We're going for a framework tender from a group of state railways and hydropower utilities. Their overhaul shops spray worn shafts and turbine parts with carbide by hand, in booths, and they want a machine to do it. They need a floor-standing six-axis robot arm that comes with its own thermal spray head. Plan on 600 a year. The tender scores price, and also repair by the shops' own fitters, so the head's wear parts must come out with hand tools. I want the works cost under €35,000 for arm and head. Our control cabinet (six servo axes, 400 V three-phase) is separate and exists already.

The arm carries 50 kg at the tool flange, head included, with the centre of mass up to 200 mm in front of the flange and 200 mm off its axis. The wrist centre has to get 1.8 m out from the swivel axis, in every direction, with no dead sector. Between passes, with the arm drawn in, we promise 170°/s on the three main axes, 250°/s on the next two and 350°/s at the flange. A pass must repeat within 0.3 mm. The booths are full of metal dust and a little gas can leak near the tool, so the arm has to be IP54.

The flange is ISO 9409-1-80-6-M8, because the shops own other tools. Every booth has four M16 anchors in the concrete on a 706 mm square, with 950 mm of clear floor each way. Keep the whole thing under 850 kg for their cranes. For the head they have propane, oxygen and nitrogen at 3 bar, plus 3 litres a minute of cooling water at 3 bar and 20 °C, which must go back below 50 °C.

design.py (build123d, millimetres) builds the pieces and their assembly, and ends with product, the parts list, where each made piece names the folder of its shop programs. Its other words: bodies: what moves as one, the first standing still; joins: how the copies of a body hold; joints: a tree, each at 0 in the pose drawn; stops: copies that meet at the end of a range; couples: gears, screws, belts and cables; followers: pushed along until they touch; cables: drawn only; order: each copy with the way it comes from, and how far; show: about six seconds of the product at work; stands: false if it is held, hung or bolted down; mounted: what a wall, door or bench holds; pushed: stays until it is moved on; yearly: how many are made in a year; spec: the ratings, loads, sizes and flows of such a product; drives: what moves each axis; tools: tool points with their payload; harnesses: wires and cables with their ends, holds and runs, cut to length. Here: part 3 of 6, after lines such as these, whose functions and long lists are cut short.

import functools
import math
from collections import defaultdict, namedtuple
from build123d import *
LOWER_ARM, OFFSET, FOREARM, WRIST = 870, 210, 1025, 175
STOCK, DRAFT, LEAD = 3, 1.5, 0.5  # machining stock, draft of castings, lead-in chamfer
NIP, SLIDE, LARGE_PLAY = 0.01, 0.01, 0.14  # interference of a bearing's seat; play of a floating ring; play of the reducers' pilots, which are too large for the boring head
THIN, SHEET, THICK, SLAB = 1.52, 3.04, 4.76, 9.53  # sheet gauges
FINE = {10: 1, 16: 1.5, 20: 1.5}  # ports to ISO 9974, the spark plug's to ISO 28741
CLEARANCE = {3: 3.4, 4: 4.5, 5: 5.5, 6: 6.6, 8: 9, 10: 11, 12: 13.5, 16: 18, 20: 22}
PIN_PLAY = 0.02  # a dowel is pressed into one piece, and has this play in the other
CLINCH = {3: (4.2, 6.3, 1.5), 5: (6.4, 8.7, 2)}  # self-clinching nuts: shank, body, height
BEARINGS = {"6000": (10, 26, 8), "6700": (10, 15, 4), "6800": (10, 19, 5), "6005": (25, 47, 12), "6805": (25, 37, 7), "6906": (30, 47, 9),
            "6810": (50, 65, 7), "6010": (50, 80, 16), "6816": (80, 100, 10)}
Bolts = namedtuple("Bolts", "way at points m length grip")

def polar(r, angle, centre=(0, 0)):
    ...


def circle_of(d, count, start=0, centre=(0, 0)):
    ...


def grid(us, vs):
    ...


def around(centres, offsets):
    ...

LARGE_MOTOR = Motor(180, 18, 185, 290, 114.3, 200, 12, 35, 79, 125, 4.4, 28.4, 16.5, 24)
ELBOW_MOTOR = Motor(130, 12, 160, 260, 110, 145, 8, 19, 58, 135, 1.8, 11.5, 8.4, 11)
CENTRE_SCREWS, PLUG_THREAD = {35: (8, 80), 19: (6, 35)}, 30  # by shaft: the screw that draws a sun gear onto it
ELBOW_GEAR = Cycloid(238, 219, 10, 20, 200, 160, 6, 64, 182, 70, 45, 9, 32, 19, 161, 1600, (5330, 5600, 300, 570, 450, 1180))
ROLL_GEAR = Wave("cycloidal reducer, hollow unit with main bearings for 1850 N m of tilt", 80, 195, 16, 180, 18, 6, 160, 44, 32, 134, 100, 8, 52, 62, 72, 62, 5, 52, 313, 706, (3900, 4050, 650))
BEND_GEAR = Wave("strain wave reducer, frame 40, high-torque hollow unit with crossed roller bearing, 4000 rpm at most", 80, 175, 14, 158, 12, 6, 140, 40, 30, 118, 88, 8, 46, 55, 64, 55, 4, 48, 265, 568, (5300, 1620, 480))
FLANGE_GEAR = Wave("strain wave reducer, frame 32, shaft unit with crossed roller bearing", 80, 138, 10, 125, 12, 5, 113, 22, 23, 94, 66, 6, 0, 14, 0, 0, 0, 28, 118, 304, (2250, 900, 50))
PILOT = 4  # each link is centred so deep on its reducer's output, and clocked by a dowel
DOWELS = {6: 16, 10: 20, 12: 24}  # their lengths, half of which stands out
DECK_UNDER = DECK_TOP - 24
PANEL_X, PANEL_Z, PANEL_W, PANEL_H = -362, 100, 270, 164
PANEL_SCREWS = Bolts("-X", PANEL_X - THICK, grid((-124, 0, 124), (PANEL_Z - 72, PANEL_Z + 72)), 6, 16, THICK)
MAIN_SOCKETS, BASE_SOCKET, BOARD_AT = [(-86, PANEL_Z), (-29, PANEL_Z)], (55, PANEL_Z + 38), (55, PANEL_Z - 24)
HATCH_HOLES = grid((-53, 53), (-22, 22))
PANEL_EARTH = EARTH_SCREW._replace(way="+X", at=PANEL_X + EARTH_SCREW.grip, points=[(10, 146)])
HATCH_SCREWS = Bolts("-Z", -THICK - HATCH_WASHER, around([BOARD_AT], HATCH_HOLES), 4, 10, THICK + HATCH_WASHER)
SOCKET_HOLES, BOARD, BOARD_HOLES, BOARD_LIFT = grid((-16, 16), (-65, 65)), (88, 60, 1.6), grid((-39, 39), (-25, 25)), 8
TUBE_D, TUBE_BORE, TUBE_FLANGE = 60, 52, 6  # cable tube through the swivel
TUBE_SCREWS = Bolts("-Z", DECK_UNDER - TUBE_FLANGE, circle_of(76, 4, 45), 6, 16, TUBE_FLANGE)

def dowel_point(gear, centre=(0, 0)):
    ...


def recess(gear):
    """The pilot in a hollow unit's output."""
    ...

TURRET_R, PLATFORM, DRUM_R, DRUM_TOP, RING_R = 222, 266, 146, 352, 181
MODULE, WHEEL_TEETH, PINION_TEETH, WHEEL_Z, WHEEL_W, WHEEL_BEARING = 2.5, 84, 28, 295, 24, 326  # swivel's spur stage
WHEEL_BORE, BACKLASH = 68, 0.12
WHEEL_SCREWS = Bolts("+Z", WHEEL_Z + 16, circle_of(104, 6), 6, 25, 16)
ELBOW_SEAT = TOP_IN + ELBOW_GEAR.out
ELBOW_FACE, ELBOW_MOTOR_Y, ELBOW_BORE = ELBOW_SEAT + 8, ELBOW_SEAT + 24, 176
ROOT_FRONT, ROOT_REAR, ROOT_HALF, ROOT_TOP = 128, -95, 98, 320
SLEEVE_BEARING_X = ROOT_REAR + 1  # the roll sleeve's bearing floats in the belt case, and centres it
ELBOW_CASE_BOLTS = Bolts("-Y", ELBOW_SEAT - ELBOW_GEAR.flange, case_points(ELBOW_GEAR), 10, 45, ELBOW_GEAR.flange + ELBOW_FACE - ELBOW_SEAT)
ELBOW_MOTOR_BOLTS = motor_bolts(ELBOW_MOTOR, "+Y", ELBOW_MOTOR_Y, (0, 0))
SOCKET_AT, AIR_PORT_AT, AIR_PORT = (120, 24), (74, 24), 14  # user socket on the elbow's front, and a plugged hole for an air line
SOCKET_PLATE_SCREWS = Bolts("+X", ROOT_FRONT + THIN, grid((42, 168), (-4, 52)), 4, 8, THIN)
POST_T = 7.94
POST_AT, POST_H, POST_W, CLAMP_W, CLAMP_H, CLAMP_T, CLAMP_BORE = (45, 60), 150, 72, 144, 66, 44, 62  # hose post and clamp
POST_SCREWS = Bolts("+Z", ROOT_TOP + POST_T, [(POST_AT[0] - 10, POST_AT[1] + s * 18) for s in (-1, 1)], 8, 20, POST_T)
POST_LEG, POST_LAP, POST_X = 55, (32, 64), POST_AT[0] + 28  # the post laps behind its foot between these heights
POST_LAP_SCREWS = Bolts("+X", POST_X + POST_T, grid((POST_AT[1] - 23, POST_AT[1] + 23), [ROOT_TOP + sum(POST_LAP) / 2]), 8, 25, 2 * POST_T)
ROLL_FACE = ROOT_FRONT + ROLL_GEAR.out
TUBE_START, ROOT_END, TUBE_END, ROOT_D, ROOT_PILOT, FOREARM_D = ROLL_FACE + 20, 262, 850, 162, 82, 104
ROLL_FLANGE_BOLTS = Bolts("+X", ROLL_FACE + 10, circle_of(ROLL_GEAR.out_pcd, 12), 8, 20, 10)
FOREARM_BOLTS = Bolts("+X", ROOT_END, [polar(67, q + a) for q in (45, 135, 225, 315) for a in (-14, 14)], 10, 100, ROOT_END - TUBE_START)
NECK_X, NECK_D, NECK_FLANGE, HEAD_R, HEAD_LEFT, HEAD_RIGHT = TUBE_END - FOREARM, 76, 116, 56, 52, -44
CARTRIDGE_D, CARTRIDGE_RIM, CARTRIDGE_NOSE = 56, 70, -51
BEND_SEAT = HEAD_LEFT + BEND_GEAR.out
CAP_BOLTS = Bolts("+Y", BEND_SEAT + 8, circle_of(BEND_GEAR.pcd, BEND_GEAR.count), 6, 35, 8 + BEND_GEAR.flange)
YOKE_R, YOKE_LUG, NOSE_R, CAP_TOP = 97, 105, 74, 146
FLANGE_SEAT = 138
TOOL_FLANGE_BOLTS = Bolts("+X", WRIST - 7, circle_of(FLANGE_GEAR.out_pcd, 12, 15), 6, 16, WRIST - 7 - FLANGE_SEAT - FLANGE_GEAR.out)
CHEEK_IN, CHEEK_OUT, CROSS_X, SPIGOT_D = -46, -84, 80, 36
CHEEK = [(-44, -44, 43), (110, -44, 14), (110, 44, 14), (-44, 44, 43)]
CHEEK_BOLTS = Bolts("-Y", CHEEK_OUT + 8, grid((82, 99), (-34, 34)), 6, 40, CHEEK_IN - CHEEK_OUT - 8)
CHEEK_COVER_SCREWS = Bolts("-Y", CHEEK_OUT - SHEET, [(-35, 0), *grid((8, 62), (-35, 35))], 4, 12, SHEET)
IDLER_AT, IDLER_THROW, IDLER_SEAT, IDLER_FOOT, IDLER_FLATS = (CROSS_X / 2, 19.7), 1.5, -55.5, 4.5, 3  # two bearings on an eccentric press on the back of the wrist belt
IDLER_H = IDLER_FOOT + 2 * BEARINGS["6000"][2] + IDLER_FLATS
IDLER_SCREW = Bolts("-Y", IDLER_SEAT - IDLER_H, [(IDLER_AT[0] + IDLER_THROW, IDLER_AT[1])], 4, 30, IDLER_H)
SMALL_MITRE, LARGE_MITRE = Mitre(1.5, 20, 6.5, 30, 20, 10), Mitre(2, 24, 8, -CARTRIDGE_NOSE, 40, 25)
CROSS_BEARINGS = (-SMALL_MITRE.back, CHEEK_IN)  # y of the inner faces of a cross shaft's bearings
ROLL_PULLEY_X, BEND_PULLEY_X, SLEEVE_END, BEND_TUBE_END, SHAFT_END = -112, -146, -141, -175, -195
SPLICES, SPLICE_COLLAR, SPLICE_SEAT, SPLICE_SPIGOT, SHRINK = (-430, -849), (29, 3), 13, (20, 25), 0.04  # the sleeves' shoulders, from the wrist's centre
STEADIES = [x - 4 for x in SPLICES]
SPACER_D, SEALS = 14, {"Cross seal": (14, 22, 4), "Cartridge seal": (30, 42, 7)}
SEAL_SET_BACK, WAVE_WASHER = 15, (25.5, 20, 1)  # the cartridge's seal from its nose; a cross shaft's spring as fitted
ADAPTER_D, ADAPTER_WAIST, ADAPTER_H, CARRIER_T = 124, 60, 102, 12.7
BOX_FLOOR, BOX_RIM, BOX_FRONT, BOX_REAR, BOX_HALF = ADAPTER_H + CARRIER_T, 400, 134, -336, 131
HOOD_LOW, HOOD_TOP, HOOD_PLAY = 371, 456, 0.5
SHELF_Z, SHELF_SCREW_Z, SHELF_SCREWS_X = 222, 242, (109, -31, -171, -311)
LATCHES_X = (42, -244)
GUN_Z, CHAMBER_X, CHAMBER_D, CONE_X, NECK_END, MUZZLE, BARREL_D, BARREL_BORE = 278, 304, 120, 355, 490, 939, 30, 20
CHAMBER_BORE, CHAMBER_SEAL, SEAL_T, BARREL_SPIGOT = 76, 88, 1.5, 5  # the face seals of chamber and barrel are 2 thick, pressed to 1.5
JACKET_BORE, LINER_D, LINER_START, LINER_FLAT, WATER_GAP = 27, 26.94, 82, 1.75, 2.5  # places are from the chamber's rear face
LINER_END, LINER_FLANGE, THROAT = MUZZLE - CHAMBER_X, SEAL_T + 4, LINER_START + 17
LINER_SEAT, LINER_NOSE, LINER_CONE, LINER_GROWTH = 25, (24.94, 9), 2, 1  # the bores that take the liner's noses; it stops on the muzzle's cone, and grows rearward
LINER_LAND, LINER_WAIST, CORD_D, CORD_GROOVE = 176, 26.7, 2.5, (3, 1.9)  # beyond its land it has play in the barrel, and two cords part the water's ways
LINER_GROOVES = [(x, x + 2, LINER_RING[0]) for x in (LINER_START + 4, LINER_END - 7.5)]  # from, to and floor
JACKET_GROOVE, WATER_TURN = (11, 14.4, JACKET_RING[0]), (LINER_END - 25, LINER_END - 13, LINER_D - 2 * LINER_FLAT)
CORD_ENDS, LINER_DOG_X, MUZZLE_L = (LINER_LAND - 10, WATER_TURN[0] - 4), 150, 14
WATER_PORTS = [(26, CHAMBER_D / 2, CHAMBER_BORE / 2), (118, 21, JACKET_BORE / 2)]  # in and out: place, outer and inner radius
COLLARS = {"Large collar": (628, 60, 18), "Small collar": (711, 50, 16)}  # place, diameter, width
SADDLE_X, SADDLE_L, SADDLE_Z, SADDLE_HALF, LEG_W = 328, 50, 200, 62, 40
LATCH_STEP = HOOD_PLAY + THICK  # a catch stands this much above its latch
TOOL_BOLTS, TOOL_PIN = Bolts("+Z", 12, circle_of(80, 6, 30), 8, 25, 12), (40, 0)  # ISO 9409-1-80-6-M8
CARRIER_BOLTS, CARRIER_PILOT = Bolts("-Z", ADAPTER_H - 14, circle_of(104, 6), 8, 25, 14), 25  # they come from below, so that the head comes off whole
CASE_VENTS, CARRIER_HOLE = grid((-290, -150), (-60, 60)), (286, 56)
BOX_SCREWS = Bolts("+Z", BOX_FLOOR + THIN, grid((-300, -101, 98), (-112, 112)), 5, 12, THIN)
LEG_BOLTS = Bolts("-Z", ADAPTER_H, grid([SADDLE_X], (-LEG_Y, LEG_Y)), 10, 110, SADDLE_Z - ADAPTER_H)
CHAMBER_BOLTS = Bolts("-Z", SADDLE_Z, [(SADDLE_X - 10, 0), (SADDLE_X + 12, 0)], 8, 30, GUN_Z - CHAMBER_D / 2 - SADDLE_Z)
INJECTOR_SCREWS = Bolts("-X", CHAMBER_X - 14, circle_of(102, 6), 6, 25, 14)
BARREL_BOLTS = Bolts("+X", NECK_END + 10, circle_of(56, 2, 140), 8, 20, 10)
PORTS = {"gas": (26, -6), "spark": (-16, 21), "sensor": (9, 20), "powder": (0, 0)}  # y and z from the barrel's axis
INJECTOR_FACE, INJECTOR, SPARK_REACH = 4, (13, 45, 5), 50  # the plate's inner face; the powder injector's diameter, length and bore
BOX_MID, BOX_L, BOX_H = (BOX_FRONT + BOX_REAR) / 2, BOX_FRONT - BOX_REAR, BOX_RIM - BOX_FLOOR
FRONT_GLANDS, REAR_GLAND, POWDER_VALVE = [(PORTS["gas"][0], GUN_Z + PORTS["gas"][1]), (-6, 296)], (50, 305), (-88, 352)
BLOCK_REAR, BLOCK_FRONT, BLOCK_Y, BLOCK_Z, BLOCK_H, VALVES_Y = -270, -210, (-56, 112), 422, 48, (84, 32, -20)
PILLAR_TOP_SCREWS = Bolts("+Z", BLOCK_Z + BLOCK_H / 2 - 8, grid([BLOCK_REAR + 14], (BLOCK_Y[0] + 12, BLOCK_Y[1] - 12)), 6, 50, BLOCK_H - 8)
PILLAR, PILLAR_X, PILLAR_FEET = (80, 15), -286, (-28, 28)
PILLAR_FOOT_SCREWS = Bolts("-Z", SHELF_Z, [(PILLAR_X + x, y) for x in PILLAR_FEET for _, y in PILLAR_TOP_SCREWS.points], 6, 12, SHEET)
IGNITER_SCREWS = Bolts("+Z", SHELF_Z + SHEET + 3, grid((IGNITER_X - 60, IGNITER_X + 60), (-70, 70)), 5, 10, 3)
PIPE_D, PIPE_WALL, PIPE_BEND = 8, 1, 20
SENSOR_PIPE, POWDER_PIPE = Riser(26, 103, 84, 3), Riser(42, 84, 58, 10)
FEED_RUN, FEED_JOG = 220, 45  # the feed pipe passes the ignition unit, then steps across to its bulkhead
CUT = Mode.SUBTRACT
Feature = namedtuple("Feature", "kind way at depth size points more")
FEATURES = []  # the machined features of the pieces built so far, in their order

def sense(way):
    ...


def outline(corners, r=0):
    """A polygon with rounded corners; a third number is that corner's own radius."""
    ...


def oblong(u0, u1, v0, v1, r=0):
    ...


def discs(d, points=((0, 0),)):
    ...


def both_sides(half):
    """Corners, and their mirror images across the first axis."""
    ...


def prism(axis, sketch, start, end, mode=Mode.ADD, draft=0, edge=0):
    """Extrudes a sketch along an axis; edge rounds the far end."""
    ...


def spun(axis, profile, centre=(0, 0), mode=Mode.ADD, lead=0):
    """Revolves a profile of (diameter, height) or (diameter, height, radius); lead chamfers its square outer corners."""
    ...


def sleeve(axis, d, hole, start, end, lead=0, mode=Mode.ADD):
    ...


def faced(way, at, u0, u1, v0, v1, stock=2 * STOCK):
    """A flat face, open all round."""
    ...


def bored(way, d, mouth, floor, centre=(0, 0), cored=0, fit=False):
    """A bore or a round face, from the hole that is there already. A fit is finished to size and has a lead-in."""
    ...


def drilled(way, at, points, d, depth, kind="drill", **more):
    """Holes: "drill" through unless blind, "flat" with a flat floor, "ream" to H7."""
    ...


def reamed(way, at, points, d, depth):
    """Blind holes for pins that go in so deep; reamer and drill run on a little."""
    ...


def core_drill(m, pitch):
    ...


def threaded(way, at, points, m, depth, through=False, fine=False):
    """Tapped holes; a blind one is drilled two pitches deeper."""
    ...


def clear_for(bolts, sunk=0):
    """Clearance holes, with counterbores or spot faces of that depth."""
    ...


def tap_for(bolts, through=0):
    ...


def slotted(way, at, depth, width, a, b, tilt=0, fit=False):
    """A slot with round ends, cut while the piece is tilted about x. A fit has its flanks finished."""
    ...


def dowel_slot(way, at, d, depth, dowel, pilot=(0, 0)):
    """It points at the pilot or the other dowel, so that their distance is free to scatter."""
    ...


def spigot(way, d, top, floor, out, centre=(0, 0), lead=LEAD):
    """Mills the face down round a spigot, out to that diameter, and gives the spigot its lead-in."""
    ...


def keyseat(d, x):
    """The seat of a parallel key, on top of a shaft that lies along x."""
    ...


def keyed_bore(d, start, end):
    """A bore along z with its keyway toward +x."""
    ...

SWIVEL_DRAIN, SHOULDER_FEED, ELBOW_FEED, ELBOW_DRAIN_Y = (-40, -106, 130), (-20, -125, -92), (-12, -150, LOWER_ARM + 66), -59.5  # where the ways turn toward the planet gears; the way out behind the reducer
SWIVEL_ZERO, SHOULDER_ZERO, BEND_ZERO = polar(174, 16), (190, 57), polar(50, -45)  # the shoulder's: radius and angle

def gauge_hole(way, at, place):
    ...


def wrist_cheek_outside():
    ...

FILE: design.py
def make_wrist_cheek():
    with BuildPart() as cheek:
        add(wrist_cheek_outside())
        faced("-Y", CHEEK_OUT, -45, 111, -45, 45, 2)
        bored("-Y", 26 + SLIDE, -56, CROSS_BEARINGS[1] + WAVE_WASHER[2], (CROSS_X, 0), fit=True)
        clear_for(CHEEK_BOLTS, 8)
        tap_for(CHEEK_COVER_SCREWS)
        bored("-Y", 32, CHEEK_OUT, IDLER_SEAT, IDLER_SCREW.points[0])
        tap_for(IDLER_SCREW, CHEEK_IN + 2 - IDLER_SEAT)
        drilled("-Y", CHEEK_OUT, [BEND_ZERO], 6, CHEEK_IN - CHEEK_OUT, "ream")
        faced("+Y", CROSS_BEARINGS[0], CROSS_X - 23, CROSS_X + 23, -23, 23, 2)
        spigot("+Y", SPIGOT_D - 0.02, CROSS_BEARINGS[0], CHEEK_IN, 112, (CROSS_X, 0))
        faced("+Y", CHEEK_IN, -45, CROSS_X - 26, -52, 52, 2)
        bored("+Y", BEARINGS["6810"][1] + SLIDE, CHEEK_IN, CHEEK_IN - 8.5, fit=True)  # the ring floats, clear of the floor
        bored("+Y", 59, CHEEK_IN - 8.5, -58)
        bored("+Y", 26 - NIP, CROSS_BEARINGS[0], CROSS_BEARINGS[0] - 8, (CROSS_X, 0), fit=True)
        drilled("+Y", CROSS_BEARINGS[0] - 8, [(CROSS_X, 0)], SEALS["Cross seal"][1], 8, "ream")
    return cheek.part


def make_cheek_cover():
    with BuildPart() as cover:
        prism("Z", outline([(x - math.copysign(1, x), z - math.copysign(1, z), r - 1) for x, z, r in CHEEK]), 0, SHEET)
        prism("Z", discs(CLEARANCE[4], CHEEK_COVER_SCREWS.points), 0, SHEET, CUT)
    return cover.part


def wrist_cap_blank():
    top, body = CAP_TOP - BEND_SEAT, BEND_GEAR.body
    with BuildPart() as cap:
        spun("Z", [(body + 0.1, 0), (184, 0), (184, 8), (body + 7, 8), (body + 7, top, 7), (0, top), (0, top - 6), (72, top - 6), (72, top - 10), (body + 0.1, top - 10)], lead=LEAD)
    return cap.part


def make_wrist_cap():
    top = CAP_TOP - BEND_SEAT
    with BuildPart() as cap:
        add(wrist_cap_blank())
        threaded("+Z", top, [(0, 0)], 6, 6, True)
        for centre in circle_of(100, 4, 30):
            bored("+Z", 26, top, top - 3, centre)
        drilled("-Z", 0, CAP_BOLTS.points, CLEARANCE[6], 8)
    return cap.part


def make_tool_flange():
    """ISO 9409-1-80-6-M8: rim 100 h8, recess 50 H7, six M8 on 80, pin hole 8 H7. Its face lies on z = 0."""
    under = FLANGE_SEAT + FLANGE_GEAR.out - WRIST
    with BuildPart() as flange:
        spun("Z", [(50, 0), (100, 0), (100, under - 6), (FLANGE_GEAR.face, under - 6), (FLANGE_GEAR.face, under), (34, under), (34, -6), (50, -6)], lead=LEAD)
        clear_for(TOOL_FLANGE_BOLTS._replace(way="+Z", at=TOOL_FLANGE_BOLTS.at - WRIST), 7)
        threaded("+Z", 0, TOOL_BOLTS.points, 8, -under, True)
        drilled("+Z", 0, [TOOL_PIN], 8, -under, "ream")
        gauge_hole("-X", -50, (0, -7))
    return flange.part


# ================================================================ drive parts
def make_cable_tube():
    top = DRUM_TOP + 2 - DECK_UNDER
    with BuildPart() as tube:
        spun("Z", [(TUBE_BORE, -TUBE_FLANGE), (90, -TUBE_FLANGE), (90, 0), (TUBE_D - 0.03, 0), (TUBE_D - 0.03, top), (TUBE_BORE, top)], lead=1)
        drilled("-Z", -TUBE_FLANGE, TUBE_SCREWS.points, CLEARANCE[6], TUBE_FLANGE)
    return tube.part


def spur_teeth(teeth, start, end):
    """Cuts involute teeth of 20 degrees into a blank; a tooth lies on +x."""
    pitch_r = MODULE * teeth / 2
    base_r, root_r, tip_r = pitch_r * math.cos(math.radians(20)), pitch_r - 1.25 * MODULE, pitch_r + MODULE + 0.2
    roll = lambda r: math.degrees(math.tan(a := math.acos(min(base_r / r, 1))) - a)
    half = lambda r: 90 / teeth - math.degrees(BACKLASH / 2 / pitch_r) + roll(pitch_r) - roll(r)
    low = max(base_r, root_r + 0.3)
    with BuildSketch() as gap:
        with BuildLine():
            flanks = [[polar(r, s * (180 / teeth - half(r))) for r in (root_r, low, (low + tip_r) / 2, tip_r)] for s in (-1, 1)]
            for flank in flanks:
                Line(*flank[:2])
                ThreePointArc(*flank[1:])
            for k in (0, 3):
                Line(flanks[0][k], flanks[1][k])
        make_face()
    extrude([Pos(0, 0, start) * Rot(0, 0, (k + 0.5) * 360 / teeth) * gap.sketch.face() for k in range(teeth)], end - start, dir=(0, 0, 1), mode=CUT)


def swivel_wheel_blank(grind=0):
    tip, seat = MODULE * (WHEEL_TEETH + 2), WHEEL_BEARING - WHEEL_Z
    with BuildPart() as wheel:
        spun("Z", [(WHEEL_BORE - grind, 0), (tip, 0), (tip, WHEEL_W), (86, WHEEL_W), (86, seat), (80 + grind, seat), (80 + grind, seat + 10), (WHEEL_BORE - grind, seat + 10)], lead=LEAD)
    return wheel.part


def make_swivel_wheel():
    with BuildPart() as wheel:
        add(swivel_wheel_blank())
        clear_for(WHEEL_SCREWS._replace(at=WHEEL_SCREWS.grip), WHEEL_W - WHEEL_SCREWS.grip)
        spur_teeth(WHEEL_TEETH, 0, WHEEL_W)
    return wheel.part


def swivel_pinion_blank(grind=0):
    tip = MODULE * (PINION_TEETH + 2)
    with BuildPart() as pinion:
        spun("Z", [(35 - grind, 0), (tip, 0), (tip, WHEEL_W + 4), (58, WHEEL_W + 4), (58, WHEEL_W + 24), (35 - grind, WHEEL_W + 24)], lead=LEAD)
    return pinion.part


def make_swivel_pinion():
    with BuildPart() as pinion:
        add(swivel_pinion_blank())
        keyed_bore(35, 0, WHEEL_W + 24)
        threaded("+Y", 29, [(0, WHEEL_W + 15)], 8, 13, True)
        spur_teeth(PINION_TEETH, 0, WHEEL_W + 4)
    return pinion.part


def make_pinion_washer():
    return flat(discs(48), THICK, discs(CLEARANCE[CENTRE_SCREWS[LARGE_MOTOR.shaft][0]]))


def make_elbow_adapter():
    rim, back, pilot = ELBOW_SEAT - ELBOW_FACE, ELBOW_SEAT - ELBOW_MOTOR_Y, -ELBOW_GEAR.depth - 1
    with BuildPart() as adapter:
        spun("Z", [(ELBOW_GEAR.pilot, 0), (ELBOW_GEAR.od, 0), (ELBOW_GEAR.od, rim), (ELBOW_BORE - LARGE_PLAY, rim), (ELBOW_BORE - LARGE_PLAY, back), (ELBOW_MOTOR.pilot, back), (ELBOW_MOTOR.pilot, pilot), (ELBOW_GEAR.pilot, pilot)], lead=LEAD)
        drilled("+Z", 0, ELBOW_CASE_BOLTS.points, CLEARANCE[10], -rim)
        threaded("+Z", pilot, ELBOW_MOTOR_BOLTS.points, 8, pilot - back, True)
        drilled("-X", -ELBOW_BORE / 2, [(0, ELBOW_SEAT - ELBOW_DRAIN_Y)], 6, (ELBOW_BORE - ELBOW_MOTOR.pilot) / 2 + 1)  # the grease's way out
    return adapter.part


def make_roll_flange():
    """The bend shaft's root bearing floats in its bore, to which a cone leads."""
    t, pilot, seat = TUBE_START - ROLL_FACE, recess(ROLL_GEAR) - 0.04, BEARINGS["6005"][1] + SLIDE
    with BuildPart() as flange:
        spun("Z", [(66, -PILOT), (pilot, -PILOT), (pilot, 0), (ROOT_D + 16, 0), (ROOT_D + 16, t), (ROOT_PILOT - 0.04, t), (ROOT_PILOT - 0.04, t + PILOT),
                   (seat + 7, t + PILOT), (seat, t - 2), (seat, 2), (66, 2)], lead=LEAD)
        dowel_slot("-Z", 0, 6, DOWELS[6] / 2 + 1, dowel_point(ROLL_GEAR))
        clear_for(ROLL_FLANGE_BOLTS._replace(way="+Z", at=10), t - 10)
        threaded("+Z", t, FOREARM_BOLTS.points, 10, t, True)
    return flange.part


SLEEVE_X = ROOT_FRONT - ROLL_GEAR.tail
SLEEVE_SCREWS = Bolts("-X", -8, circle_of(ROLL_GEAR.hub_pcd, 6, 30), 5, 14, 8)


def make_roll_sleeve():
    """The bend tube's rear bearing slides in its end, as the forearm grows with warmth."""
    seat, end = SLEEVE_BEARING_X - SLEEVE_X, SLEEVE_END - SLEEVE_X
    with BuildPart() as hub:
        spun("X", [(33, 10), (ROLL_GEAR.bore - 0.03, 10), (ROLL_GEAR.bore - 0.03, 0), (ROLL_GEAR.hub, 0), (ROLL_GEAR.hub, -8), (53, -8), (53, seat), (50, seat), (50, end), (37.02, end), (37.02, end + 9), (33, end + 9)], lead=LEAD)
        drilled("+X", 0, SLEEVE_SCREWS.points, CLEARANCE[5], 8)
        keyseat(50, ROLL_PULLEY_X - 14 - SLEEVE_X)
    return hub.part


def mitre_front(gear):
    """From the apex to a mitre gear's front face."""
    cone = gear.module * gear.teeth / math.sqrt(2)
    return round((cone + 1.25 * gear.module) * (1 - gear.face / cone) / math.sqrt(2) + 0.1, 1)


# the places of keys along their shafts, from the wrist's centre
TUBE_KEYS, SHAFT_KEYS, CROSS_KEYS = (-43, BEND_PULLEY_X - 12 - FOREARM), (-22, SHAFT_END + 9 - FOREARM), (-22, -67)
NOSE_TUBE, BEND_TUBE, SHAFT_BAR = (30.16, 15.88), (25.4, 15.4), 10.5  # stock; the flange shaft draws out through these bores with its steadies
RELIEF, GROUND_LEAD = 0.2, 0.35  # where a bearing only passes; the flange shaft's lead-ins
NOSE_SHOULDER, NOSE_WAIST_X, TAIL_SEAT_X = CARTRIDGE_NOSE - BEARINGS["6005"][2], NECK_X - 25, SLEEVE_END + 9 - FOREARM
SHAFT_WAIST, SHAFT_WAISTS = 9.8, list(zip((-45, *[x - 10 for x in STEADIES]), (*[x + 6 for x in STEADIES], BEND_TUBE_END + 15 - FOREARM)))  # between the bearings' seats
SHAFT_NOSE, CROSS_END = -mitre_front(SMALL_MITRE) - 0.4, CHEEK_OUT + 6


def shaft_end(d, x, out, stock, lead=0.6):
    """From the end face to the stock: a lead-in of 30 degrees to the diameter d. out: the way the end looks."""
    return [(d - 2 * lead, x), (stock, x - out * ((stock - d) / 2 + lead) / math.tan(math.radians(30)))]


def socket_end(x, out, bore):
    """From a tube's bore to its end face: the socket of a sleeve's spigot."""
    d, depth = SPLICE_SPIGOT
    return [(bore, x - out * (depth + 4)), (d, x - out * (depth + 1)), (d, x - out), (d + 1, x)]


def bearing_end(x, out, bore):
    """Likewise the seat of a flange shaft's end bearing, with a shoulder for its outer ring."""
    _, d, width = BEARINGS["6800"]
    return [(bore, x - out * (width + 1)), (17.4, x - out * width), (d - NIP, x - out * width), (d - NIP, x - out * LEAD), (d + 2 * LEAD, x)]


def tube_of(profile):
    with BuildPart() as tube:
        spun("X", profile)
    return tube.part


def bend_nose_blank(grind=0):
    (d, bore), front, rear = NOSE_TUBE, -SMALL_MITRE.back, SPLICES[0] + SPLICE_COLLAR[1]
    return tube_of([*bearing_end(front, 1, bore), *shaft_end(25, front, 1, 25 + grind), (25 + grind, NOSE_SHOULDER), (28, NOSE_SHOULDER), (d, NOSE_SHOULDER - 3),
                    *shaft_end(30, rear, -1, d)[::-1], *socket_end(rear, -1, bore)[::-1]])


def make_bend_nose():
    """The bend shaft's front length, with the wrist's centre at the origin. Its keyseat passes clear of the seal's lip,
    which a cone leads onto the hardened track, and its shoulder stops on the front bearing."""
    track, rear = SEALS["Cartridge seal"][0], SPLICES[0]
    with BuildPart() as nose:
        add(bend_nose_blank())
        for d, front in ((track, NOSE_SHOULDER), (track - RELIEF, NOSE_WAIST_X)):
            sleeve("X", track + 1, d, rear, front, mode=CUT)
        keyseat(25, TUBE_KEYS[0])
    return nose.part


def make_bend_tube():
    """The bend shaft's middle length."""
    (d, bore), front, rear = BEND_TUBE, SPLICES[0] - SPLICE_SEAT, SPLICES[1] + SPLICE_COLLAR[1]
    return tube_of([*socket_end(front, 1, bore), *shaft_end(d, front, 1, d), *shaft_end(d, rear, -1, d)[::-1], *socket_end(rear, -1, bore)[::-1]])


def bend_tail_blank():
    (d, bore), front, rear = BEND_TUBE, SPLICES[1] - SPLICE_SEAT, BEND_TUBE_END - FOREARM
    return tube_of([*socket_end(front, 1, bore), *shaft_end(25, front, 1, d), *shaft_end(25, rear, -1, d)[::-1], *bearing_end(rear, -1, bore)[::-1]])


def make_bend_tail():
    """The bend shaft's rear length, which carries the pulley."""
    with BuildPart() as tail:
        add(bend_tail_blank())
        for d, rear in ((25, BEND_TUBE_END - FOREARM), (25 - RELIEF, TAIL_SEAT_X)):
            sleeve("X", 26, d, rear, SPLICES[1], mode=CUT)
        keyseat(25, TUBE_KEYS[1])
    return tail.part


def steady_sleeve_blank(grind=0):
    (collar, front), rear, length = SPLICE_COLLAR, -SPLICE_SEAT, SPLICE_SPIGOT[1]
    d, seat, way = SPLICE_SPIGOT[0] + SHRINK, BEARINGS["6700"][1] + SLIDE - grind, BEND_TUBE[1]
    return tube_of([(seat, front), (way, front + 2), (way, front + length - 2), (way + 1.4, front + length), *shaft_end(d, front + length, 1, d + grind), (d + grind, front), (collar, front), (collar, 0),
                    (25 + grind, 0), *shaft_end(25, rear, -1, 25 + grind)[::-1], (d + grind, rear), *shaft_end(d, rear - length, -1, d + grind)[::-1],
                    (way + 1.4, rear - length), (way, rear - length + 2), (way, rear - 2), (seat, rear)])


def make_steady_sleeve():
    """Its shoulder lies on x = 0. Spigots, bearing seat and bore are ground in line."""
    return steady_sleeve_blank()


def shaft_blank(rear, lead=0.6):
    return tube_of([(0, SHAFT_NOSE), *shaft_end(10, SHAFT_NOSE, 1, SHAFT_BAR, lead), *shaft_end(10, rear, -1, SHAFT_BAR, lead)[::-1], (0, rear)])


def make_flange_shaft():
    with BuildPart() as shaft:
        add(shaft_blank(SHAFT_END - FOREARM, GROUND_LEAD))
        sleeve("X", 11, 10, SHAFT_END - FOREARM, SHAFT_NOSE, mode=CUT)
        for front, rear in SHAFT_WAISTS:
            sleeve("X", 11, SHAFT_WAIST, rear, front, mode=CUT)
        threaded("+X", SHAFT_NOSE, [(0, 0)], 4, 10)
        for x in SHAFT_KEYS:
            keyseat(10, x)
    return shaft.part


def cross_spacer_blank(grind=0):
    return ring(SPACER_D + grind, 10.08, CROSS_BEARINGS[0] - BEARINGS["6000"][2] - CROSS_BEARINGS[1], 0.3)


def make_cross_spacer():
    """Carries the end screws' force from one inner ring to the other; the seal's lip runs on it."""
    return cross_spacer_blank()


def idler_eccentric_blank():
    return turned([(0, 0), (SPACER_D, 0), (SPACER_D, IDLER_FOOT), (10, IDLER_FOOT), (10, IDLER_H), (0, IDLER_H)], 0.3)


def make_idler_eccentric():
    """Turned by its flats, it takes up 1.1 of the belt's length each way; its screw then clamps it."""
    with BuildPart() as eccentric:
        add(idler_eccentric_blank())
        for y in (-7, 7):
            slotted("+Z", IDLER_H, IDLER_FLATS, 6, (-6, y), (6, y))
        drilled("+Z", IDLER_H, [(IDLER_THROW, 0)], 4.2, IDLER_H)
    return eccentric.part


def make_cross_shaft():
    with BuildPart() as shaft:
        add(shaft_blank(CROSS_END + 0.4))
        sleeve("X", 11, 10, CROSS_END, SHAFT_NOSE, mode=CUT)
        threaded("+X", SHAFT_NOSE, [(0, 0)], 4, 10)
        threaded("-X", CROSS_END + 0.4, [(0, 0)], 4, 10)
        for x in CROSS_KEYS:
            keyseat(10, x)
    return shaft.part


STUB_END = BEND_SEAT + BEND_GEAR.tail
STUB_SCREWS = Bolts("-X", -STUB_END - 5, circle_of(BEND_GEAR.hub_pcd, 6, 30), 4, 10, 5)


def bend_stub_blank():
    d = BEND_GEAR.bore - 0.03
    with BuildPart() as stub:
        spun("X", [(0, -SMALL_MITRE.back), (25, -SMALL_MITRE.back), (25, -LARGE_MITRE.back), (d, -LARGE_MITRE.back), (d, -STUB_END), (BEND_GEAR.hub, -STUB_END), (BEND_GEAR.hub, STUB_SCREWS.at), (0, STUB_SCREWS.at)], lead=LEAD)
    return stub.part


def make_bend_stub():
    with BuildPart() as stub:
        add(bend_stub_blank())
        clear_for(STUB_SCREWS)
        for way, end in (("+X", -SMALL_MITRE.back), ("-X", STUB_SCREWS.at)):  # leads grease from the cap's plug to the mitre gears
            drilled(way, end, [(0, 0)], 10, 54)
        keyseat(25, TUBE_KEYS[0] + 2)
    return stub.part


def make_cartridge():
    rear, nose, seat = -5, CARTRIDGE_NOSE - NECK_X, BEARINGS["6005"][1] - NIP
    _, seal, width = SEALS["Cartridge seal"]
    floors = nose - BEARINGS["6005"][2], nose - SEAL_SET_BACK - width, rear + BEARINGS["6906"][2]
    with BuildPart() as cartridge:
        spun("Z", [(seat, rear), (CARTRIDGE_RIM - 0.1, rear), (CARTRIDGE_RIM - 0.1, 5), (CARTRIDGE_D - 0.03, 5), (CARTRIDGE_D - 0.03, 58), (CARTRIDGE_D - 2, 62), (CARTRIDGE_D - 2, nose),
                   (seat, nose), (seat, floors[0]), (seal, floors[0]), (seal, floors[1]), (38, floors[1]), (38, floors[2]), (seat, floors[2])], lead=LEAD)
    return cartridge.part


def make_shaft_collar():
    with BuildPart() as collar:
        spun("Z", [(30.02, 0), (34.5, 0), (34.5, 2), (46, 2), (46, 16), (30.02, 16)], lead=LEAD)
        threaded("+Y", 23, [(0, 9)], 6, 10, True)
    return collar.part


# ================================================================ panels, board, hose post
def flat(shape, t, *holes):
    with BuildPart() as sheet:
        prism("Z", shape, 0, t)
        for hole in holes:
            prism("Z", hole, 0, t, CUT)
    return sheet.part


def channel(length, web, legs, t):
    """Bent sheet along x: the web lies on z = 0 from y = 0 to web, the legs stand up at its edges. Inner radius 1.5 t."""
    r = 1.5 * t
    near = [(t, t, r), (t, legs[0]), (0, legs[0]), (0, 0, r + t)]
    far = [(web, 0, r + t), (web, legs[1]), (web - t, legs[1]), (web - t, t, r)] if legs[1] else [(web, 0), (web, t)]
    prism("X", outline(near + far), -length / 2, length / 2)


def make_connector_panel():
    with BuildPart() as panel:
        add(flat(oblong(-PANEL_W / 2, PANEL_W / 2, PANEL_Z - PANEL_H / 2, PANEL_Z + PANEL_H / 2, 8), THICK, discs(CLEARANCE[6], PANEL_SCREWS.points), discs(32.5, [BASE_SOCKET]),
                 *[oblong(u - 17.5, u + 17.5, v - 56, v + 56, 3) for u, v in MAIN_SOCKETS], Pos(*BOARD_AT) * round_the_board(2, 2)))
        threaded("+Z", THICK, around(MAIN_SOCKETS, SOCKET_HOLES) + HATCH_SCREWS.points, 4, THICK, True)
        threaded("+Z", THICK, PANEL_EARTH.points, PANEL_EARTH.m, THICK, True)
    return panel.part


def round_the_board(u, v):
    return oblong(-BOARD[0] / 2 - u, BOARD[0] / 2 + u, -BOARD[1] / 2 - v, BOARD[1] / 2 + v, 3)


def make_battery_hatch():
    """Carries the board, so that the cell is changed with the main cables plugged in."""
    with BuildPart() as hatch:
        add(flat(round_the_board(16.5, 7), THICK))
        drilled("+Z", THICK, HATCH_HOLES, CLEARANCE[4], THICK)
        threaded("+Z", THICK, BOARD_HOLES, 3, THICK, True)
    return hatch.part

def make_battery_board():
    return flat(oblong(-BOARD[0] / 2, BOARD[0] / 2, -BOARD[1] / 2, BOARD[1] / 2), BOARD[2], discs(3.2, BOARD_HOLES), discs(2.6, [(-23.25, 22), (23.25, 10)]))


def make_socket_plate():
    return flat(oblong(32, 178, -12, 60, 5), THIN, discs(CLEARANCE[4], SOCKET_PLATE_SCREWS.points), discs(32.5, [SOCKET_AT]), discs(AIR_PORT, [AIR_PORT_AT]))


CLAMP_FOOT_SCREWS = POST_SCREWS._replace(way="-Z", at=ROOT_TOP + POST_H - POST_T, length=25)
CLAMP_Z = ROOT_TOP + POST_H + CLAMP_H
CLAMP_DOWELS, CLAMP_R, CLAMP_FLARE = [(0, -52), (0, 52)], 12, 4


def post_angle(web, lap, more=0):
    """A bent angle with two holes in each leg; lap is the height of those in its web."""
    channel(POST_W, web, (POST_LEG + more, 0), POST_T)
    prism("Y", discs(CLEARANCE[8], [(y - POST_AT[1], POST_X + more - x) for x, y in POST_SCREWS.points]), 0, POST_T, CUT)
    prism("Z", discs(CLEARANCE[8], [(y - POST_AT[1], lap) for y, _ in POST_LAP_SCREWS.points]), 0, POST_T, CUT)


def make_hose_post():
    """Drawn from its top."""
    with BuildPart() as post:
        post_angle(POST_H - POST_LAP[0], POST_H - sum(POST_LAP) / 2)
        prism("Z", oblong(-16, 16, 40, POST_H - POST_LAP[1], 6), 0, POST_T, CUT)
    return post.part


def make_post_foot():
    with BuildPart() as foot:
        post_angle(POST_LAP[1], sum(POST_LAP) / 2, POST_T)
    return foot.part


def clamp_half(dowel, latch_holes):
    """Half of the hose clamp, with its joint face on z = 0."""
    corners = [(-CLAMP_W / 2, 0, 0), (CLAMP_W / 2, 0, 0), (CLAMP_W / 2, CLAMP_H, CLAMP_R), (-CLAMP_W / 2, CLAMP_H, CLAMP_R)]
    prism("X", outline(corners), -CLAMP_T / 2, CLAMP_T / 2)
    FEATURES.append(Feature("corners", "+X", CLAMP_T / 2, CLAMP_T, CLAMP_R, [c[:2] for c in corners[2:]], {}))
    bored("+X", CLAMP_BORE, CLAMP_T / 2, -CLAMP_T / 2 - 0.5)
    reamed("-Z", 0, CLAMP_DOWELS, dowel, DOWELS[6] / 2)
    for s in "+-":
        face = sense(s) * CLAMP_T / 2
        FEATURES.append(Feature("flare", s + "X", face, CLAMP_FLARE, CLAMP_BORE, [(0, 0)], {}))
        spun("X", [(0, face), (CLAMP_BORE + 2 * CLAMP_FLARE, face), (CLAMP_BORE, face - sense(s) * CLAMP_FLARE), (0, face - sense(s) * CLAMP_FLARE)], mode=CUT)
        threaded(s + "Y", sense(s) * CLAMP_W / 2, [(x, abs(z)) for x, z in latch_holes], 3, 10)


def make_clamp_foot():
    with BuildPart() as half:
        clamp_half(6, LATCH_HOLES)
        threaded("+Z", CLAMP_H, [(0, -18), (0, 18)], 8, 20)
    return half.part


def make_clamp_cap():
    with BuildPart() as half:
        clamp_half(6 + PIN_PLAY, CATCH_HOLES)
    return half.part


# ================================================================ spray head
def make_tool_adapter():
    with BuildPart() as adapter:
        spun("Z", [(0, -5), (49.97, -5), (49.97, 0), (ADAPTER_D, 0), (ADAPTER_D, 12), (ADAPTER_WAIST, 12), (ADAPTER_WAIST, ADAPTER_H - 14), (ADAPTER_D, ADAPTER_H - 14), (ADAPTER_D, ADAPTER_H),
                   (CARRIER_PILOT - 0.04, ADAPTER_H), (CARRIER_PILOT - 0.04, ADAPTER_H + 6), (0, ADAPTER_H + 6)], lead=LEAD)
        drilled("-Z", 0, TOOL_BOLTS.points, CLEARANCE[8], 12)
        dowel_slot("-Z", 0, 8, 11, TOOL_PIN)
        drilled("+Z", ADAPTER_H, TOOL_BOLTS.points, 14, 14)  # the flange's screws and their key pass here
        drilled("+Z", ADAPTER_H, CARRIER_BOLTS.points, 8.4, CARRIER_BOLTS.grip)
    return adapter.part


def make_carrier_plate():
    with BuildPart() as plate:
        add(flat(outline(both_sides([(BOX_REAR, BOX_HALF), (BOX_FRONT + 8, BOX_HALF), (SADDLE_X + 6, 104), (SADDLE_X + 32, 84)]), 3), CARRIER_T, discs(20, CASE_VENTS)))
        threaded("+Z", CARRIER_T, CARRIER_BOLTS.points, 8, CARRIER_T, True)
        drilled("+Z", CARRIER_T, [(0, 0)], CARRIER_PILOT, CARRIER_T + 2, "ream")
        drilled("+Z", CARRIER_T, [CARRIER_HOLE], CLEARANCE[10], CARRIER_T)
        drilled("+Z", CARRIER_T, LEG_BOLTS.points, CLEARANCE[10], CARRIER_T)
        threaded("+Z", CARRIER_T, BOX_SCREWS.points, 5, CARRIER_T, True)
    return plate.part


LATCH_HOLES, CATCH_HOLES = grid((-5.5, 5.5), [-53]), grid((-5.5, 5.5), [36])  # across and along, from the joint


def make_case_side():
    with BuildPart() as side:
        channel(BOX_L - 2 * THIN, BOX_H, (30, 0), THIN)
        prism("Z", discs(CLEARANCE[5], [(x - BOX_MID, SHELF_SCREW_Z - BOX_FLOOR) for x in SHELF_SCREWS_X]), 0, THIN, CUT)
        prism("Y", discs(CLEARANCE[5], [(x - BOX_MID, BOX_HALF - y) for x, y in BOX_SCREWS.points if y > 0]), 0, THIN, CUT)
        prism("Z", discs(CLINCH[3][0], around([(x - BOX_MID, HOOD_LOW - BOX_FLOOR) for x in LATCHES_X], LATCH_HOLES)), 0, THIN, CUT)
    return side.part


def shelf_strip(width, t):
    return flat(oblong(min(SHELF_SCREWS_X) - 8, max(SHELF_SCREWS_X) + 8, -width / 2, width / 2, 3), t, discs(CLEARANCE[5], grid(SHELF_SCREWS_X, [0])))


def make_case_strip():
    """Spreads the load of the shelf's screws over the thin wall."""
    return shelf_strip(12, THIN)


def make_case_front():
    return flat(oblong(-BOX_HALF, BOX_HALF, 0, BOX_H), THIN, discs(16.5, [(y, z - BOX_FLOOR) for y, z in FRONT_GLANDS]))


def make_case_rear():
    return flat(oblong(-BOX_HALF, BOX_HALF, 0, BOX_H), THIN, *[discs(d, [(y, z - BOX_FLOOR)]) for d, (y, z) in ((32.5, REAR_GLAND), (16.5, POWDER_VALVE))])


SHELF_GAP = 1.9  # lets the shelf down past the latches' nuts; a spacer fills it
SHELF_HALF = BOX_HALF - THIN - SHELF_GAP


def make_shelf_spacer():
    """The screws clamp strip, wall, spacer and shelf against nuts on the shelf's inside."""
    return shelf_strip(20, SHELF_GAP)


def make_shelf():
    with BuildPart() as shelf:
        channel(BOX_L - 20, 2 * SHELF_HALF, (32, 32), SHEET)
        prism("Z", discs(CLEARANCE[6], around(PILLAR_FOOT_SCREWS.points, [(-BOX_MID, SHELF_HALF)])), 0, SHEET, CUT)
        prism("Z", discs(CLINCH[5][0], around(IGNITER_SCREWS.points, [(-BOX_MID, SHELF_HALF)])), 0, SHEET, CUT)
        prism("Y", discs(CLINCH[5][0], [(x - BOX_MID, SHELF_SCREW_Z - SHELF_Z) for x in SHELF_SCREWS_X]), 0, 2 * SHELF_HALF, CUT)
    return shelf.part


HOOD_HALF, HOOD_END, HOOD_H = BOX_HALF + LATCH_STEP, BOX_L / 2 + HOOD_PLAY, HOOD_TOP - THICK - HOOD_LOW
HOOD_FRONT_HOLE, LEDGE_H, LEDGE_WASHER = (-92, 416), 42, (20, 5.3, 1.5)
LEDGE_SCREWS = Bolts("+Y", HOOD_HALF + LEDGE_WASHER[2], grid((-200, 200), [430]), 5, 20, LEDGE_WASHER[2] + 2 * THICK)  # from the middle of the case


def catch_holes(edge):
    return discs(CLEARANCE[3], around([(x - BOX_MID, HOOD_LOW - edge) for x in LATCHES_X], CATCH_HOLES))


def ledge_holes(edge):
    return discs(CLEARANCE[LEDGE_SCREWS.m], around(LEDGE_SCREWS.points, [(0, -edge)]))


def hood_end(left, right, top, r):
    """Its notch is open below, so that the hood lifts off with the lines in place."""
    return flat(oblong(-HOOD_HALF, HOOD_HALF, 0, HOOD_H), THICK, oblong(left, right, -2 * r, top - HOOD_LOW, r))


def make_hood_top():
    return flat(oblong(-HOOD_END - THICK, HOOD_END + THICK, -HOOD_HALF, HOOD_HALF), THICK)


def make_hood_side():
    return flat(oblong(-HOOD_END, HOOD_END, 0, HOOD_H), THICK, catch_holes(HOOD_LOW), ledge_holes(HOOD_LOW))


def make_hood_front():
    return hood_end(HOOD_FRONT_HOLE[0] - 12, HOOD_FRONT_HOLE[0] + 12, HOOD_FRONT_HOLE[1] + 12, 10)


def make_hood_rear():
    return hood_end(min(VALVES_Y) - 12, max(VALVES_Y) + 21, BLOCK_Z + 20, 16)


def make_hood_ledge():
    return flat(oblong(-HOOD_END + 5, HOOD_END - 5, 0, LEDGE_H), THICK, catch_holes(BOX_RIM), ledge_holes(BOX_RIM))


def make_gun_leg():
    h = SADDLE_Z - BOX_FLOOR
    with BuildPart() as leg:
        prism("Z", oblong(-SADDLE_L / 2, SADDLE_L / 2, -LEG_W / 2, LEG_W / 2), -1, h + 1)
        for way, at in (("-Z", 0), ("+Z", h)):
            faced(way, at, -SADDLE_L / 2, SADDLE_L / 2, -LEG_W / 2, LEG_W / 2, 1)
        drilled("+Z", h, [(0, 0)], 12, h)
        threaded("+Y", LEG_W / 2, around([(0, h)], LATCH_HOLES), 3, 7)
    return leg.part


def make_gun_saddle():
    with BuildPart() as saddle:
        prism("Z", oblong(-SADDLE_L / 2 - 4, SADDLE_L / 2, -SADDLE_HALF, SADDLE_HALF), 0, 50)
        faced("-X", -SADDLE_L / 2, -SADDLE_HALF, SADDLE_HALF, 0, 50, 4)
        bored("+X", CHAMBER_D, SADDLE_L / 2, -SADDLE_L / 2 - 0.5, (0, GUN_Z - SADDLE_Z), cored=52)
        drilled("-Z", 0, around(CHAMBER_BOLTS.points, [(-SADDLE_X, 0)]), CLEARANCE[8], CHAMBER_BOLTS.grip + 1)
        threaded("-Z", 0, [(0, y) for _, y in LEG_BOLTS.points], 10, 15)
        threaded("+Y", SADDLE_HALF, CATCH_HOLES, 3, 7)
    return saddle.part


CHAMBER_CONE = [(d, CONE_X - CHAMBER_X + x) for d, x in ((CHAMBER_D, -LEAD), (CHAMBER_D - 2 * LEAD, 0), (98, 0), (92, 16), (42, 56))]


def make_chamber():
    """Along the barrel, from its rear face."""
    cone, end = CONE_X - CHAMBER_X, NECK_END - CHAMBER_X
    seat, gland = end - BARREL_SPIGOT - 0.5, BARREL_D + 5.4
    with BuildPart() as chamber:
        spun("X", [(CHAMBER_BORE, LINER_FLANGE + 2), (CHAMBER_BORE + 1.5, LINER_FLANGE), (CHAMBER_SEAL + 0.2, LINER_FLANGE), (CHAMBER_SEAL + 0.2, 0), (CHAMBER_D, 0), *CHAMBER_CONE,
                   (42, end - 12), (70, end - 12), (70, end), (gland, end), (gland, end - SEAL_T), (BARREL_D + 0.2, end - SEAL_T), (BARREL_D + 0.2, seat), (JACKET_BORE + 1.4, seat), (JACKET_BORE, seat - 2),
                   (JACKET_BORE, THROAT), (36, THROAT), (36, cone + 36), (CHAMBER_BORE, cone)], lead=LEAD)
        threaded("-X", 0, INJECTOR_SCREWS.points, 6, 13)
        threaded("+X", end, BARREL_BOLTS.points, 8, 12, True)
        threaded("-Z", -CHAMBER_D / 2, around(CHAMBER_BOLTS.points, [(-CHAMBER_X, 0)]), 8, 14)
        (inlet, drum, jacket), (outlet, neck, throat) = WATER_PORTS
        threaded("-Y", -drum, [(inlet, 0)], 10, 9, fine=True)
        drilled("-Y", -drum, [(inlet, 0)], core_drill(10, FINE[10]), drum - jacket + 1)
        threaded("-Y", -neck, [(outlet, 0)], 10, neck - throat + 1.5, True, fine=True)
        threaded("-Z", -neck, [(LINER_DOG_X, 0)], 6, neck - throat + 1, True)
    return chamber.part


def chamber_liner_blank():
    rim, wall, cone = CHAMBER_BORE - 0.1, CHAMBER_BORE - 2 * WATER_GAP, CONE_X - CHAMBER_X - 2
    floor, mouth = LINER_START - LINER_GROWTH, LINER_START + LINER_NOSE[1] + LINER_CONE - LINER_GROWTH
    with BuildPart() as liner:
        spun("X", [(wall - 5, 0.2), (rim, 0.2), (rim, SEAL_T), (CHAMBER_SEAL, SEAL_T), (CHAMBER_SEAL, LINER_FLANGE), (rim, LINER_FLANGE), (rim, 17), (wall, 17), (wall, cone), (32, LINER_START), (32, mouth),
                   (LINER_WAIST, mouth), (LINER_SEAT, mouth - LINER_CONE), (LINER_SEAT, floor), (BARREL_BORE, floor), (BARREL_BORE, floor - 2), (wall - 5, cone - 1)], lead=0.3)
    return liner.part


def make_chamber_liner():
    """The injector plate clamps its flange. Its cone runs into the barrel's bore without a step."""
    with BuildPart() as liner:
        add(chamber_liner_blank())
        sleeve("X", CHAMBER_BORE, JACKET_GROOVE[2], *JACKET_GROOVE[:2], mode=CUT)
    return liner.part


def barrel_liner_blank():
    d, length = LINER_NOSE
    rise = LINER_CONE * (JACKET_BORE - d) / (LINER_WAIST - LINER_SEAT)
    nose = lambda x, out: [(BARREL_BORE, x), *shaft_end(d, x, out, d), (d, x - out * length), (JACKET_BORE, x - out * (length + rise))]
    return tube_of([*nose(LINER_END, 1), *nose(LINER_START, -1)[::-1]])


def make_barrel_liner():
    with BuildPart() as liner:
        add(barrel_liner_blank())
        for start, end, d in (*LINER_GROOVES, WATER_TURN, (LINER_START, LINER_END, LINER_D), (LINER_LAND, LINER_END, LINER_WAIST)):
            sleeve("X", BARREL_D, d, start, end, mode=CUT)
        for way in ("+Z", "-Z"):
            slotted(way, sense(way) * LINER_WAIST / 2, CORD_GROOVE[1], CORD_GROOVE[0], *grid(CORD_ENDS, [0]))
        slotted("-Z", -LINER_D / 2, LINER_FLAT, 4.5, *grid((LINER_DOG_X - 2, LINER_DOG_X + 2), [0]))  # the dog screw turns the flats toward their ports
        for way, start in (("+Y", THROAT + 2), ("-Y", WATER_PORTS[1][0])):
            slotted(way, sense(way) * LINER_D / 2, LINER_FLAT, 16.5, (start, 0), (WATER_TURN[0], 0))
    return liner.part


def make_injector_plate():
    t, pilot = INJECTOR_SCREWS.grip, CHAMBER_BORE - 2 * WATER_GAP - 5.1
    with BuildPart() as plate:
        spun("X", [(0, -t), (CHAMBER_D, -t), (CHAMBER_D, 0), (pilot, 0), (pilot, INJECTOR_FACE), (0, INJECTOR_FACE)], lead=LEAD)
        drilled("-X", -t, INJECTOR_SCREWS.points, CLEARANCE[6], t)
        threaded("-X", -t, list(PORTS.values()), 10, t + INJECTOR_FACE, True, fine=True)
    return plate.part


INJECTOR_THREAD, INJECTOR_RELIEF = 7.5, (-2, 0, 8.5)


def powder_injector_blank():
    d, length, bore = INJECTOR
    return tube_of([(bore, -INJECTOR_THREAD), (8.4, -INJECTOR_THREAD), (10, 0.8 - INJECTOR_THREAD), (10, 0), (d - 2 * LEAD, 0), (d, LEAD), (d, 22), (bore + 2.5, length), (bore, length)])


def make_powder_injector():
    """Screwed into the plate from inside, it carries the powder and its nitrogen past the spark, and aims them down the barrel."""
    r = INJECTOR[0] / 2
    with BuildPart() as injector:
        add(powder_injector_blank())
        sleeve("X", 11, INJECTOR_RELIEF[2], *INJECTOR_RELIEF[:2], mode=CUT)
        for way in ("+Z", "-Z"):  # flats for a spanner of 11
            slotted(way, sense(way) * r, 1, 8, (10, -r), (10, r))
    return injector.part


def make_barrel():
    """A cone at its rear end leads it over the liner's cords."""
    front = MUZZLE - LINER_NOSE[1] - LINER_CONE - NECK_END
    return turned([(JACKET_BORE, 2.5 - BARREL_SPIGOT), (JACKET_BORE + 1.4, -BARREL_SPIGOT), (BARREL_D - 0.6, -BARREL_SPIGOT), (BARREL_D, 1 - BARREL_SPIGOT), (BARREL_D, front), (JACKET_BORE, front)])


def make_barrel_flange():
    with BuildPart() as flange:
        sleeve("Z", 70, BARREL_D + 0.2, 0, BARREL_BOLTS.grip, LEAD)
        drilled("+Z", BARREL_BOLTS.grip, BARREL_BOLTS.points, CLEARANCE[8], BARREL_BOLTS.grip)
    return flange.part


def barrel_collar(name):
    _, d, width = COLLARS[name]
    with BuildPart() as collar:
        sleeve("Z", d, BARREL_D + 0.1, -width / 2, width / 2, 1)
        threaded("+Y", d / 2, [(0, 0)], 6, (d - BARREL_D) / 2 + 1, True)
    return collar.part


def make_large_collar():
    return barrel_collar("Large collar")


def make_small_collar():
    return barrel_collar("Small collar")


def muzzle_blank():
    cone, ream = -LINER_NOSE[1] - LINER_CONE, 0.5
    seat = (LINER_SEAT - ream, -LINER_NOSE[1] + ream * LINER_CONE / (LINER_WAIST - LINER_SEAT))
    return turned([(BARREL_D + 0.2, -MUZZLE_L), (38, -MUZZLE_L), (38, 0), (seat[0], 0), seat, (LINER_WAIST, cone), (BARREL_D + 0.2, cone)], LEAD)


def make_muzzle():
    """The liner's O-ring runs in its bore, which is reamed after welding."""
    with BuildPart() as muzzle:
        add(muzzle_blank())
        drilled("+Z", 0, [(0, 0)], LINER_SEAT, MUZZLE_L, "ream")
    return muzzle.part


PORT_X = INJECTOR_SCREWS.at - 8  # where a pipe bottoms in its union
CHECK_X, CHECK_L, CHECK_SOCKET = BOX_FRONT + 44, 56, 12  # the check valve between the two pipes
GALLERY_X, VALVE_CAVITY, BLEED_X = BLOCK_FRONT - 26, 34, BLOCK_REAR + 21
FEED_START = (GALLERY_X, VALVES_Y[0], BLOCK_Z - BLOCK_H / 2 - 8)  # in the union under the valve block


def feed_corners():
    """The feed pipe's centre line, from its start."""
    x, y, z = (end - start for end, start in zip((CHECK_X + CHECK_SOCKET, *FRONT_GLANDS[0]), FEED_START))
    return [(0, 0, 0), (0, 0, z), (FEED_RUN, 0, z), (FEED_RUN - y / math.tan(math.radians(FEED_JOG)), y, z), (x, y, z)]


def riser_corners(riser):
    tangent = PIPE_BEND * math.tan(math.radians(riser.angle / 2))
    x, z = polar(tangent + riser.rise, 180 - riser.angle, (-riser.run - tangent, 0))
    return [(0, 0, 0), (-riser.run - tangent, 0, 0), (x, 0, z)]


def bent_pipe(corners):
    with BuildPart() as pipe:
        with BuildLine():
            FilletPolyline(*corners, radius=PIPE_BEND)
        with BuildSketch(Plane((0, 0, 0), z_dir=corners[1])):
            Circle(PIPE_D / 2)
            Circle(PIPE_D / 2 - PIPE_WALL, mode=CUT)
        sweep()
    return pipe.part


def make_gas_pipe():
    with BuildPart() as pipe:
        sleeve("Z", PIPE_D, PIPE_D - 2 * PIPE_WALL, 0, PORT_X - CHECK_X - CHECK_L + CHECK_SOCKET)
    return pipe.part


def make_feed_pipe():
    """In one length from the valve block to the check valve outside the case."""
    return bent_pipe(feed_corners())


def make_sensor_pipe():
    return bent_pipe(riser_corners(SENSOR_PIPE))


def make_powder_pipe():
    """Keeps the powder's check valve and hose away from the flame."""
    return bent_pipe(riser_corners(POWDER_PIPE))


def make_valve_block():
    """Three inlets, each shut by a cartridge valve. Nitrogen enters one end of their gallery, and the outlet leaves the other."""
    ports = [(y, 0) for y in VALVES_Y]
    with BuildPart() as block:
        prism("Z", oblong(BLOCK_REAR, BLOCK_FRONT, *BLOCK_Y), -BLOCK_H / 2, BLOCK_H / 2)
        drilled("-X", BLOCK_REAR, ports, 8, 32)
        threaded("-X", BLOCK_REAR, ports, 16, 14.5, fine=True)
        drilled("+X", BLOCK_FRONT, ports, 17.5, VALVE_CAVITY, "flat")
        threaded("+X", BLOCK_FRONT, ports, 20, 16, fine=True)
        for way, y in zip(("-Y", "+Y"), BLOCK_Y):
            drilled(way, y, [(GALLERY_X, 0)], 12, abs(y - VALVES_Y[1]))
            threaded(way, y, [(GALLERY_X, 0)], 16, 14.5, fine=True)
        threaded("-Z", -BLOCK_H / 2, [FEED_START[:2]], 10, 13, fine=True)
        drilled("-Z", -BLOCK_H / 2, [FEED_START[:2]], 6, BLOCK_H / 2 - 2)
        threaded("-Z", -BLOCK_H / 2, [(BLEED_X, VALVES_Y[2])], 5, 8)
        drilled("-Z", -BLOCK_H / 2, [(BLEED_X, VALVES_Y[2])], 3.2, BLOCK_H / 2 - 3)
        clear_for(PILLAR_TOP_SCREWS._replace(at=PILLAR_TOP_SCREWS.at - BLOCK_Z), 8)
    return block.part


def make_pillar():
    h = BLOCK_Z - BLOCK_H / 2 - SHELF_Z - SHEET
    with BuildPart() as pillar:
        with BuildSketch():
            Rectangle(*PILLAR)
        extrude(amount=h)
        threaded("-Z", 0, grid(PILLAR_FEET, [0]), 6, 12)
        threaded("+Z", h, [(PILLAR_TOP_SCREWS.points[0][0] - PILLAR_X, 0)], 6, 12)
    return pillar.part
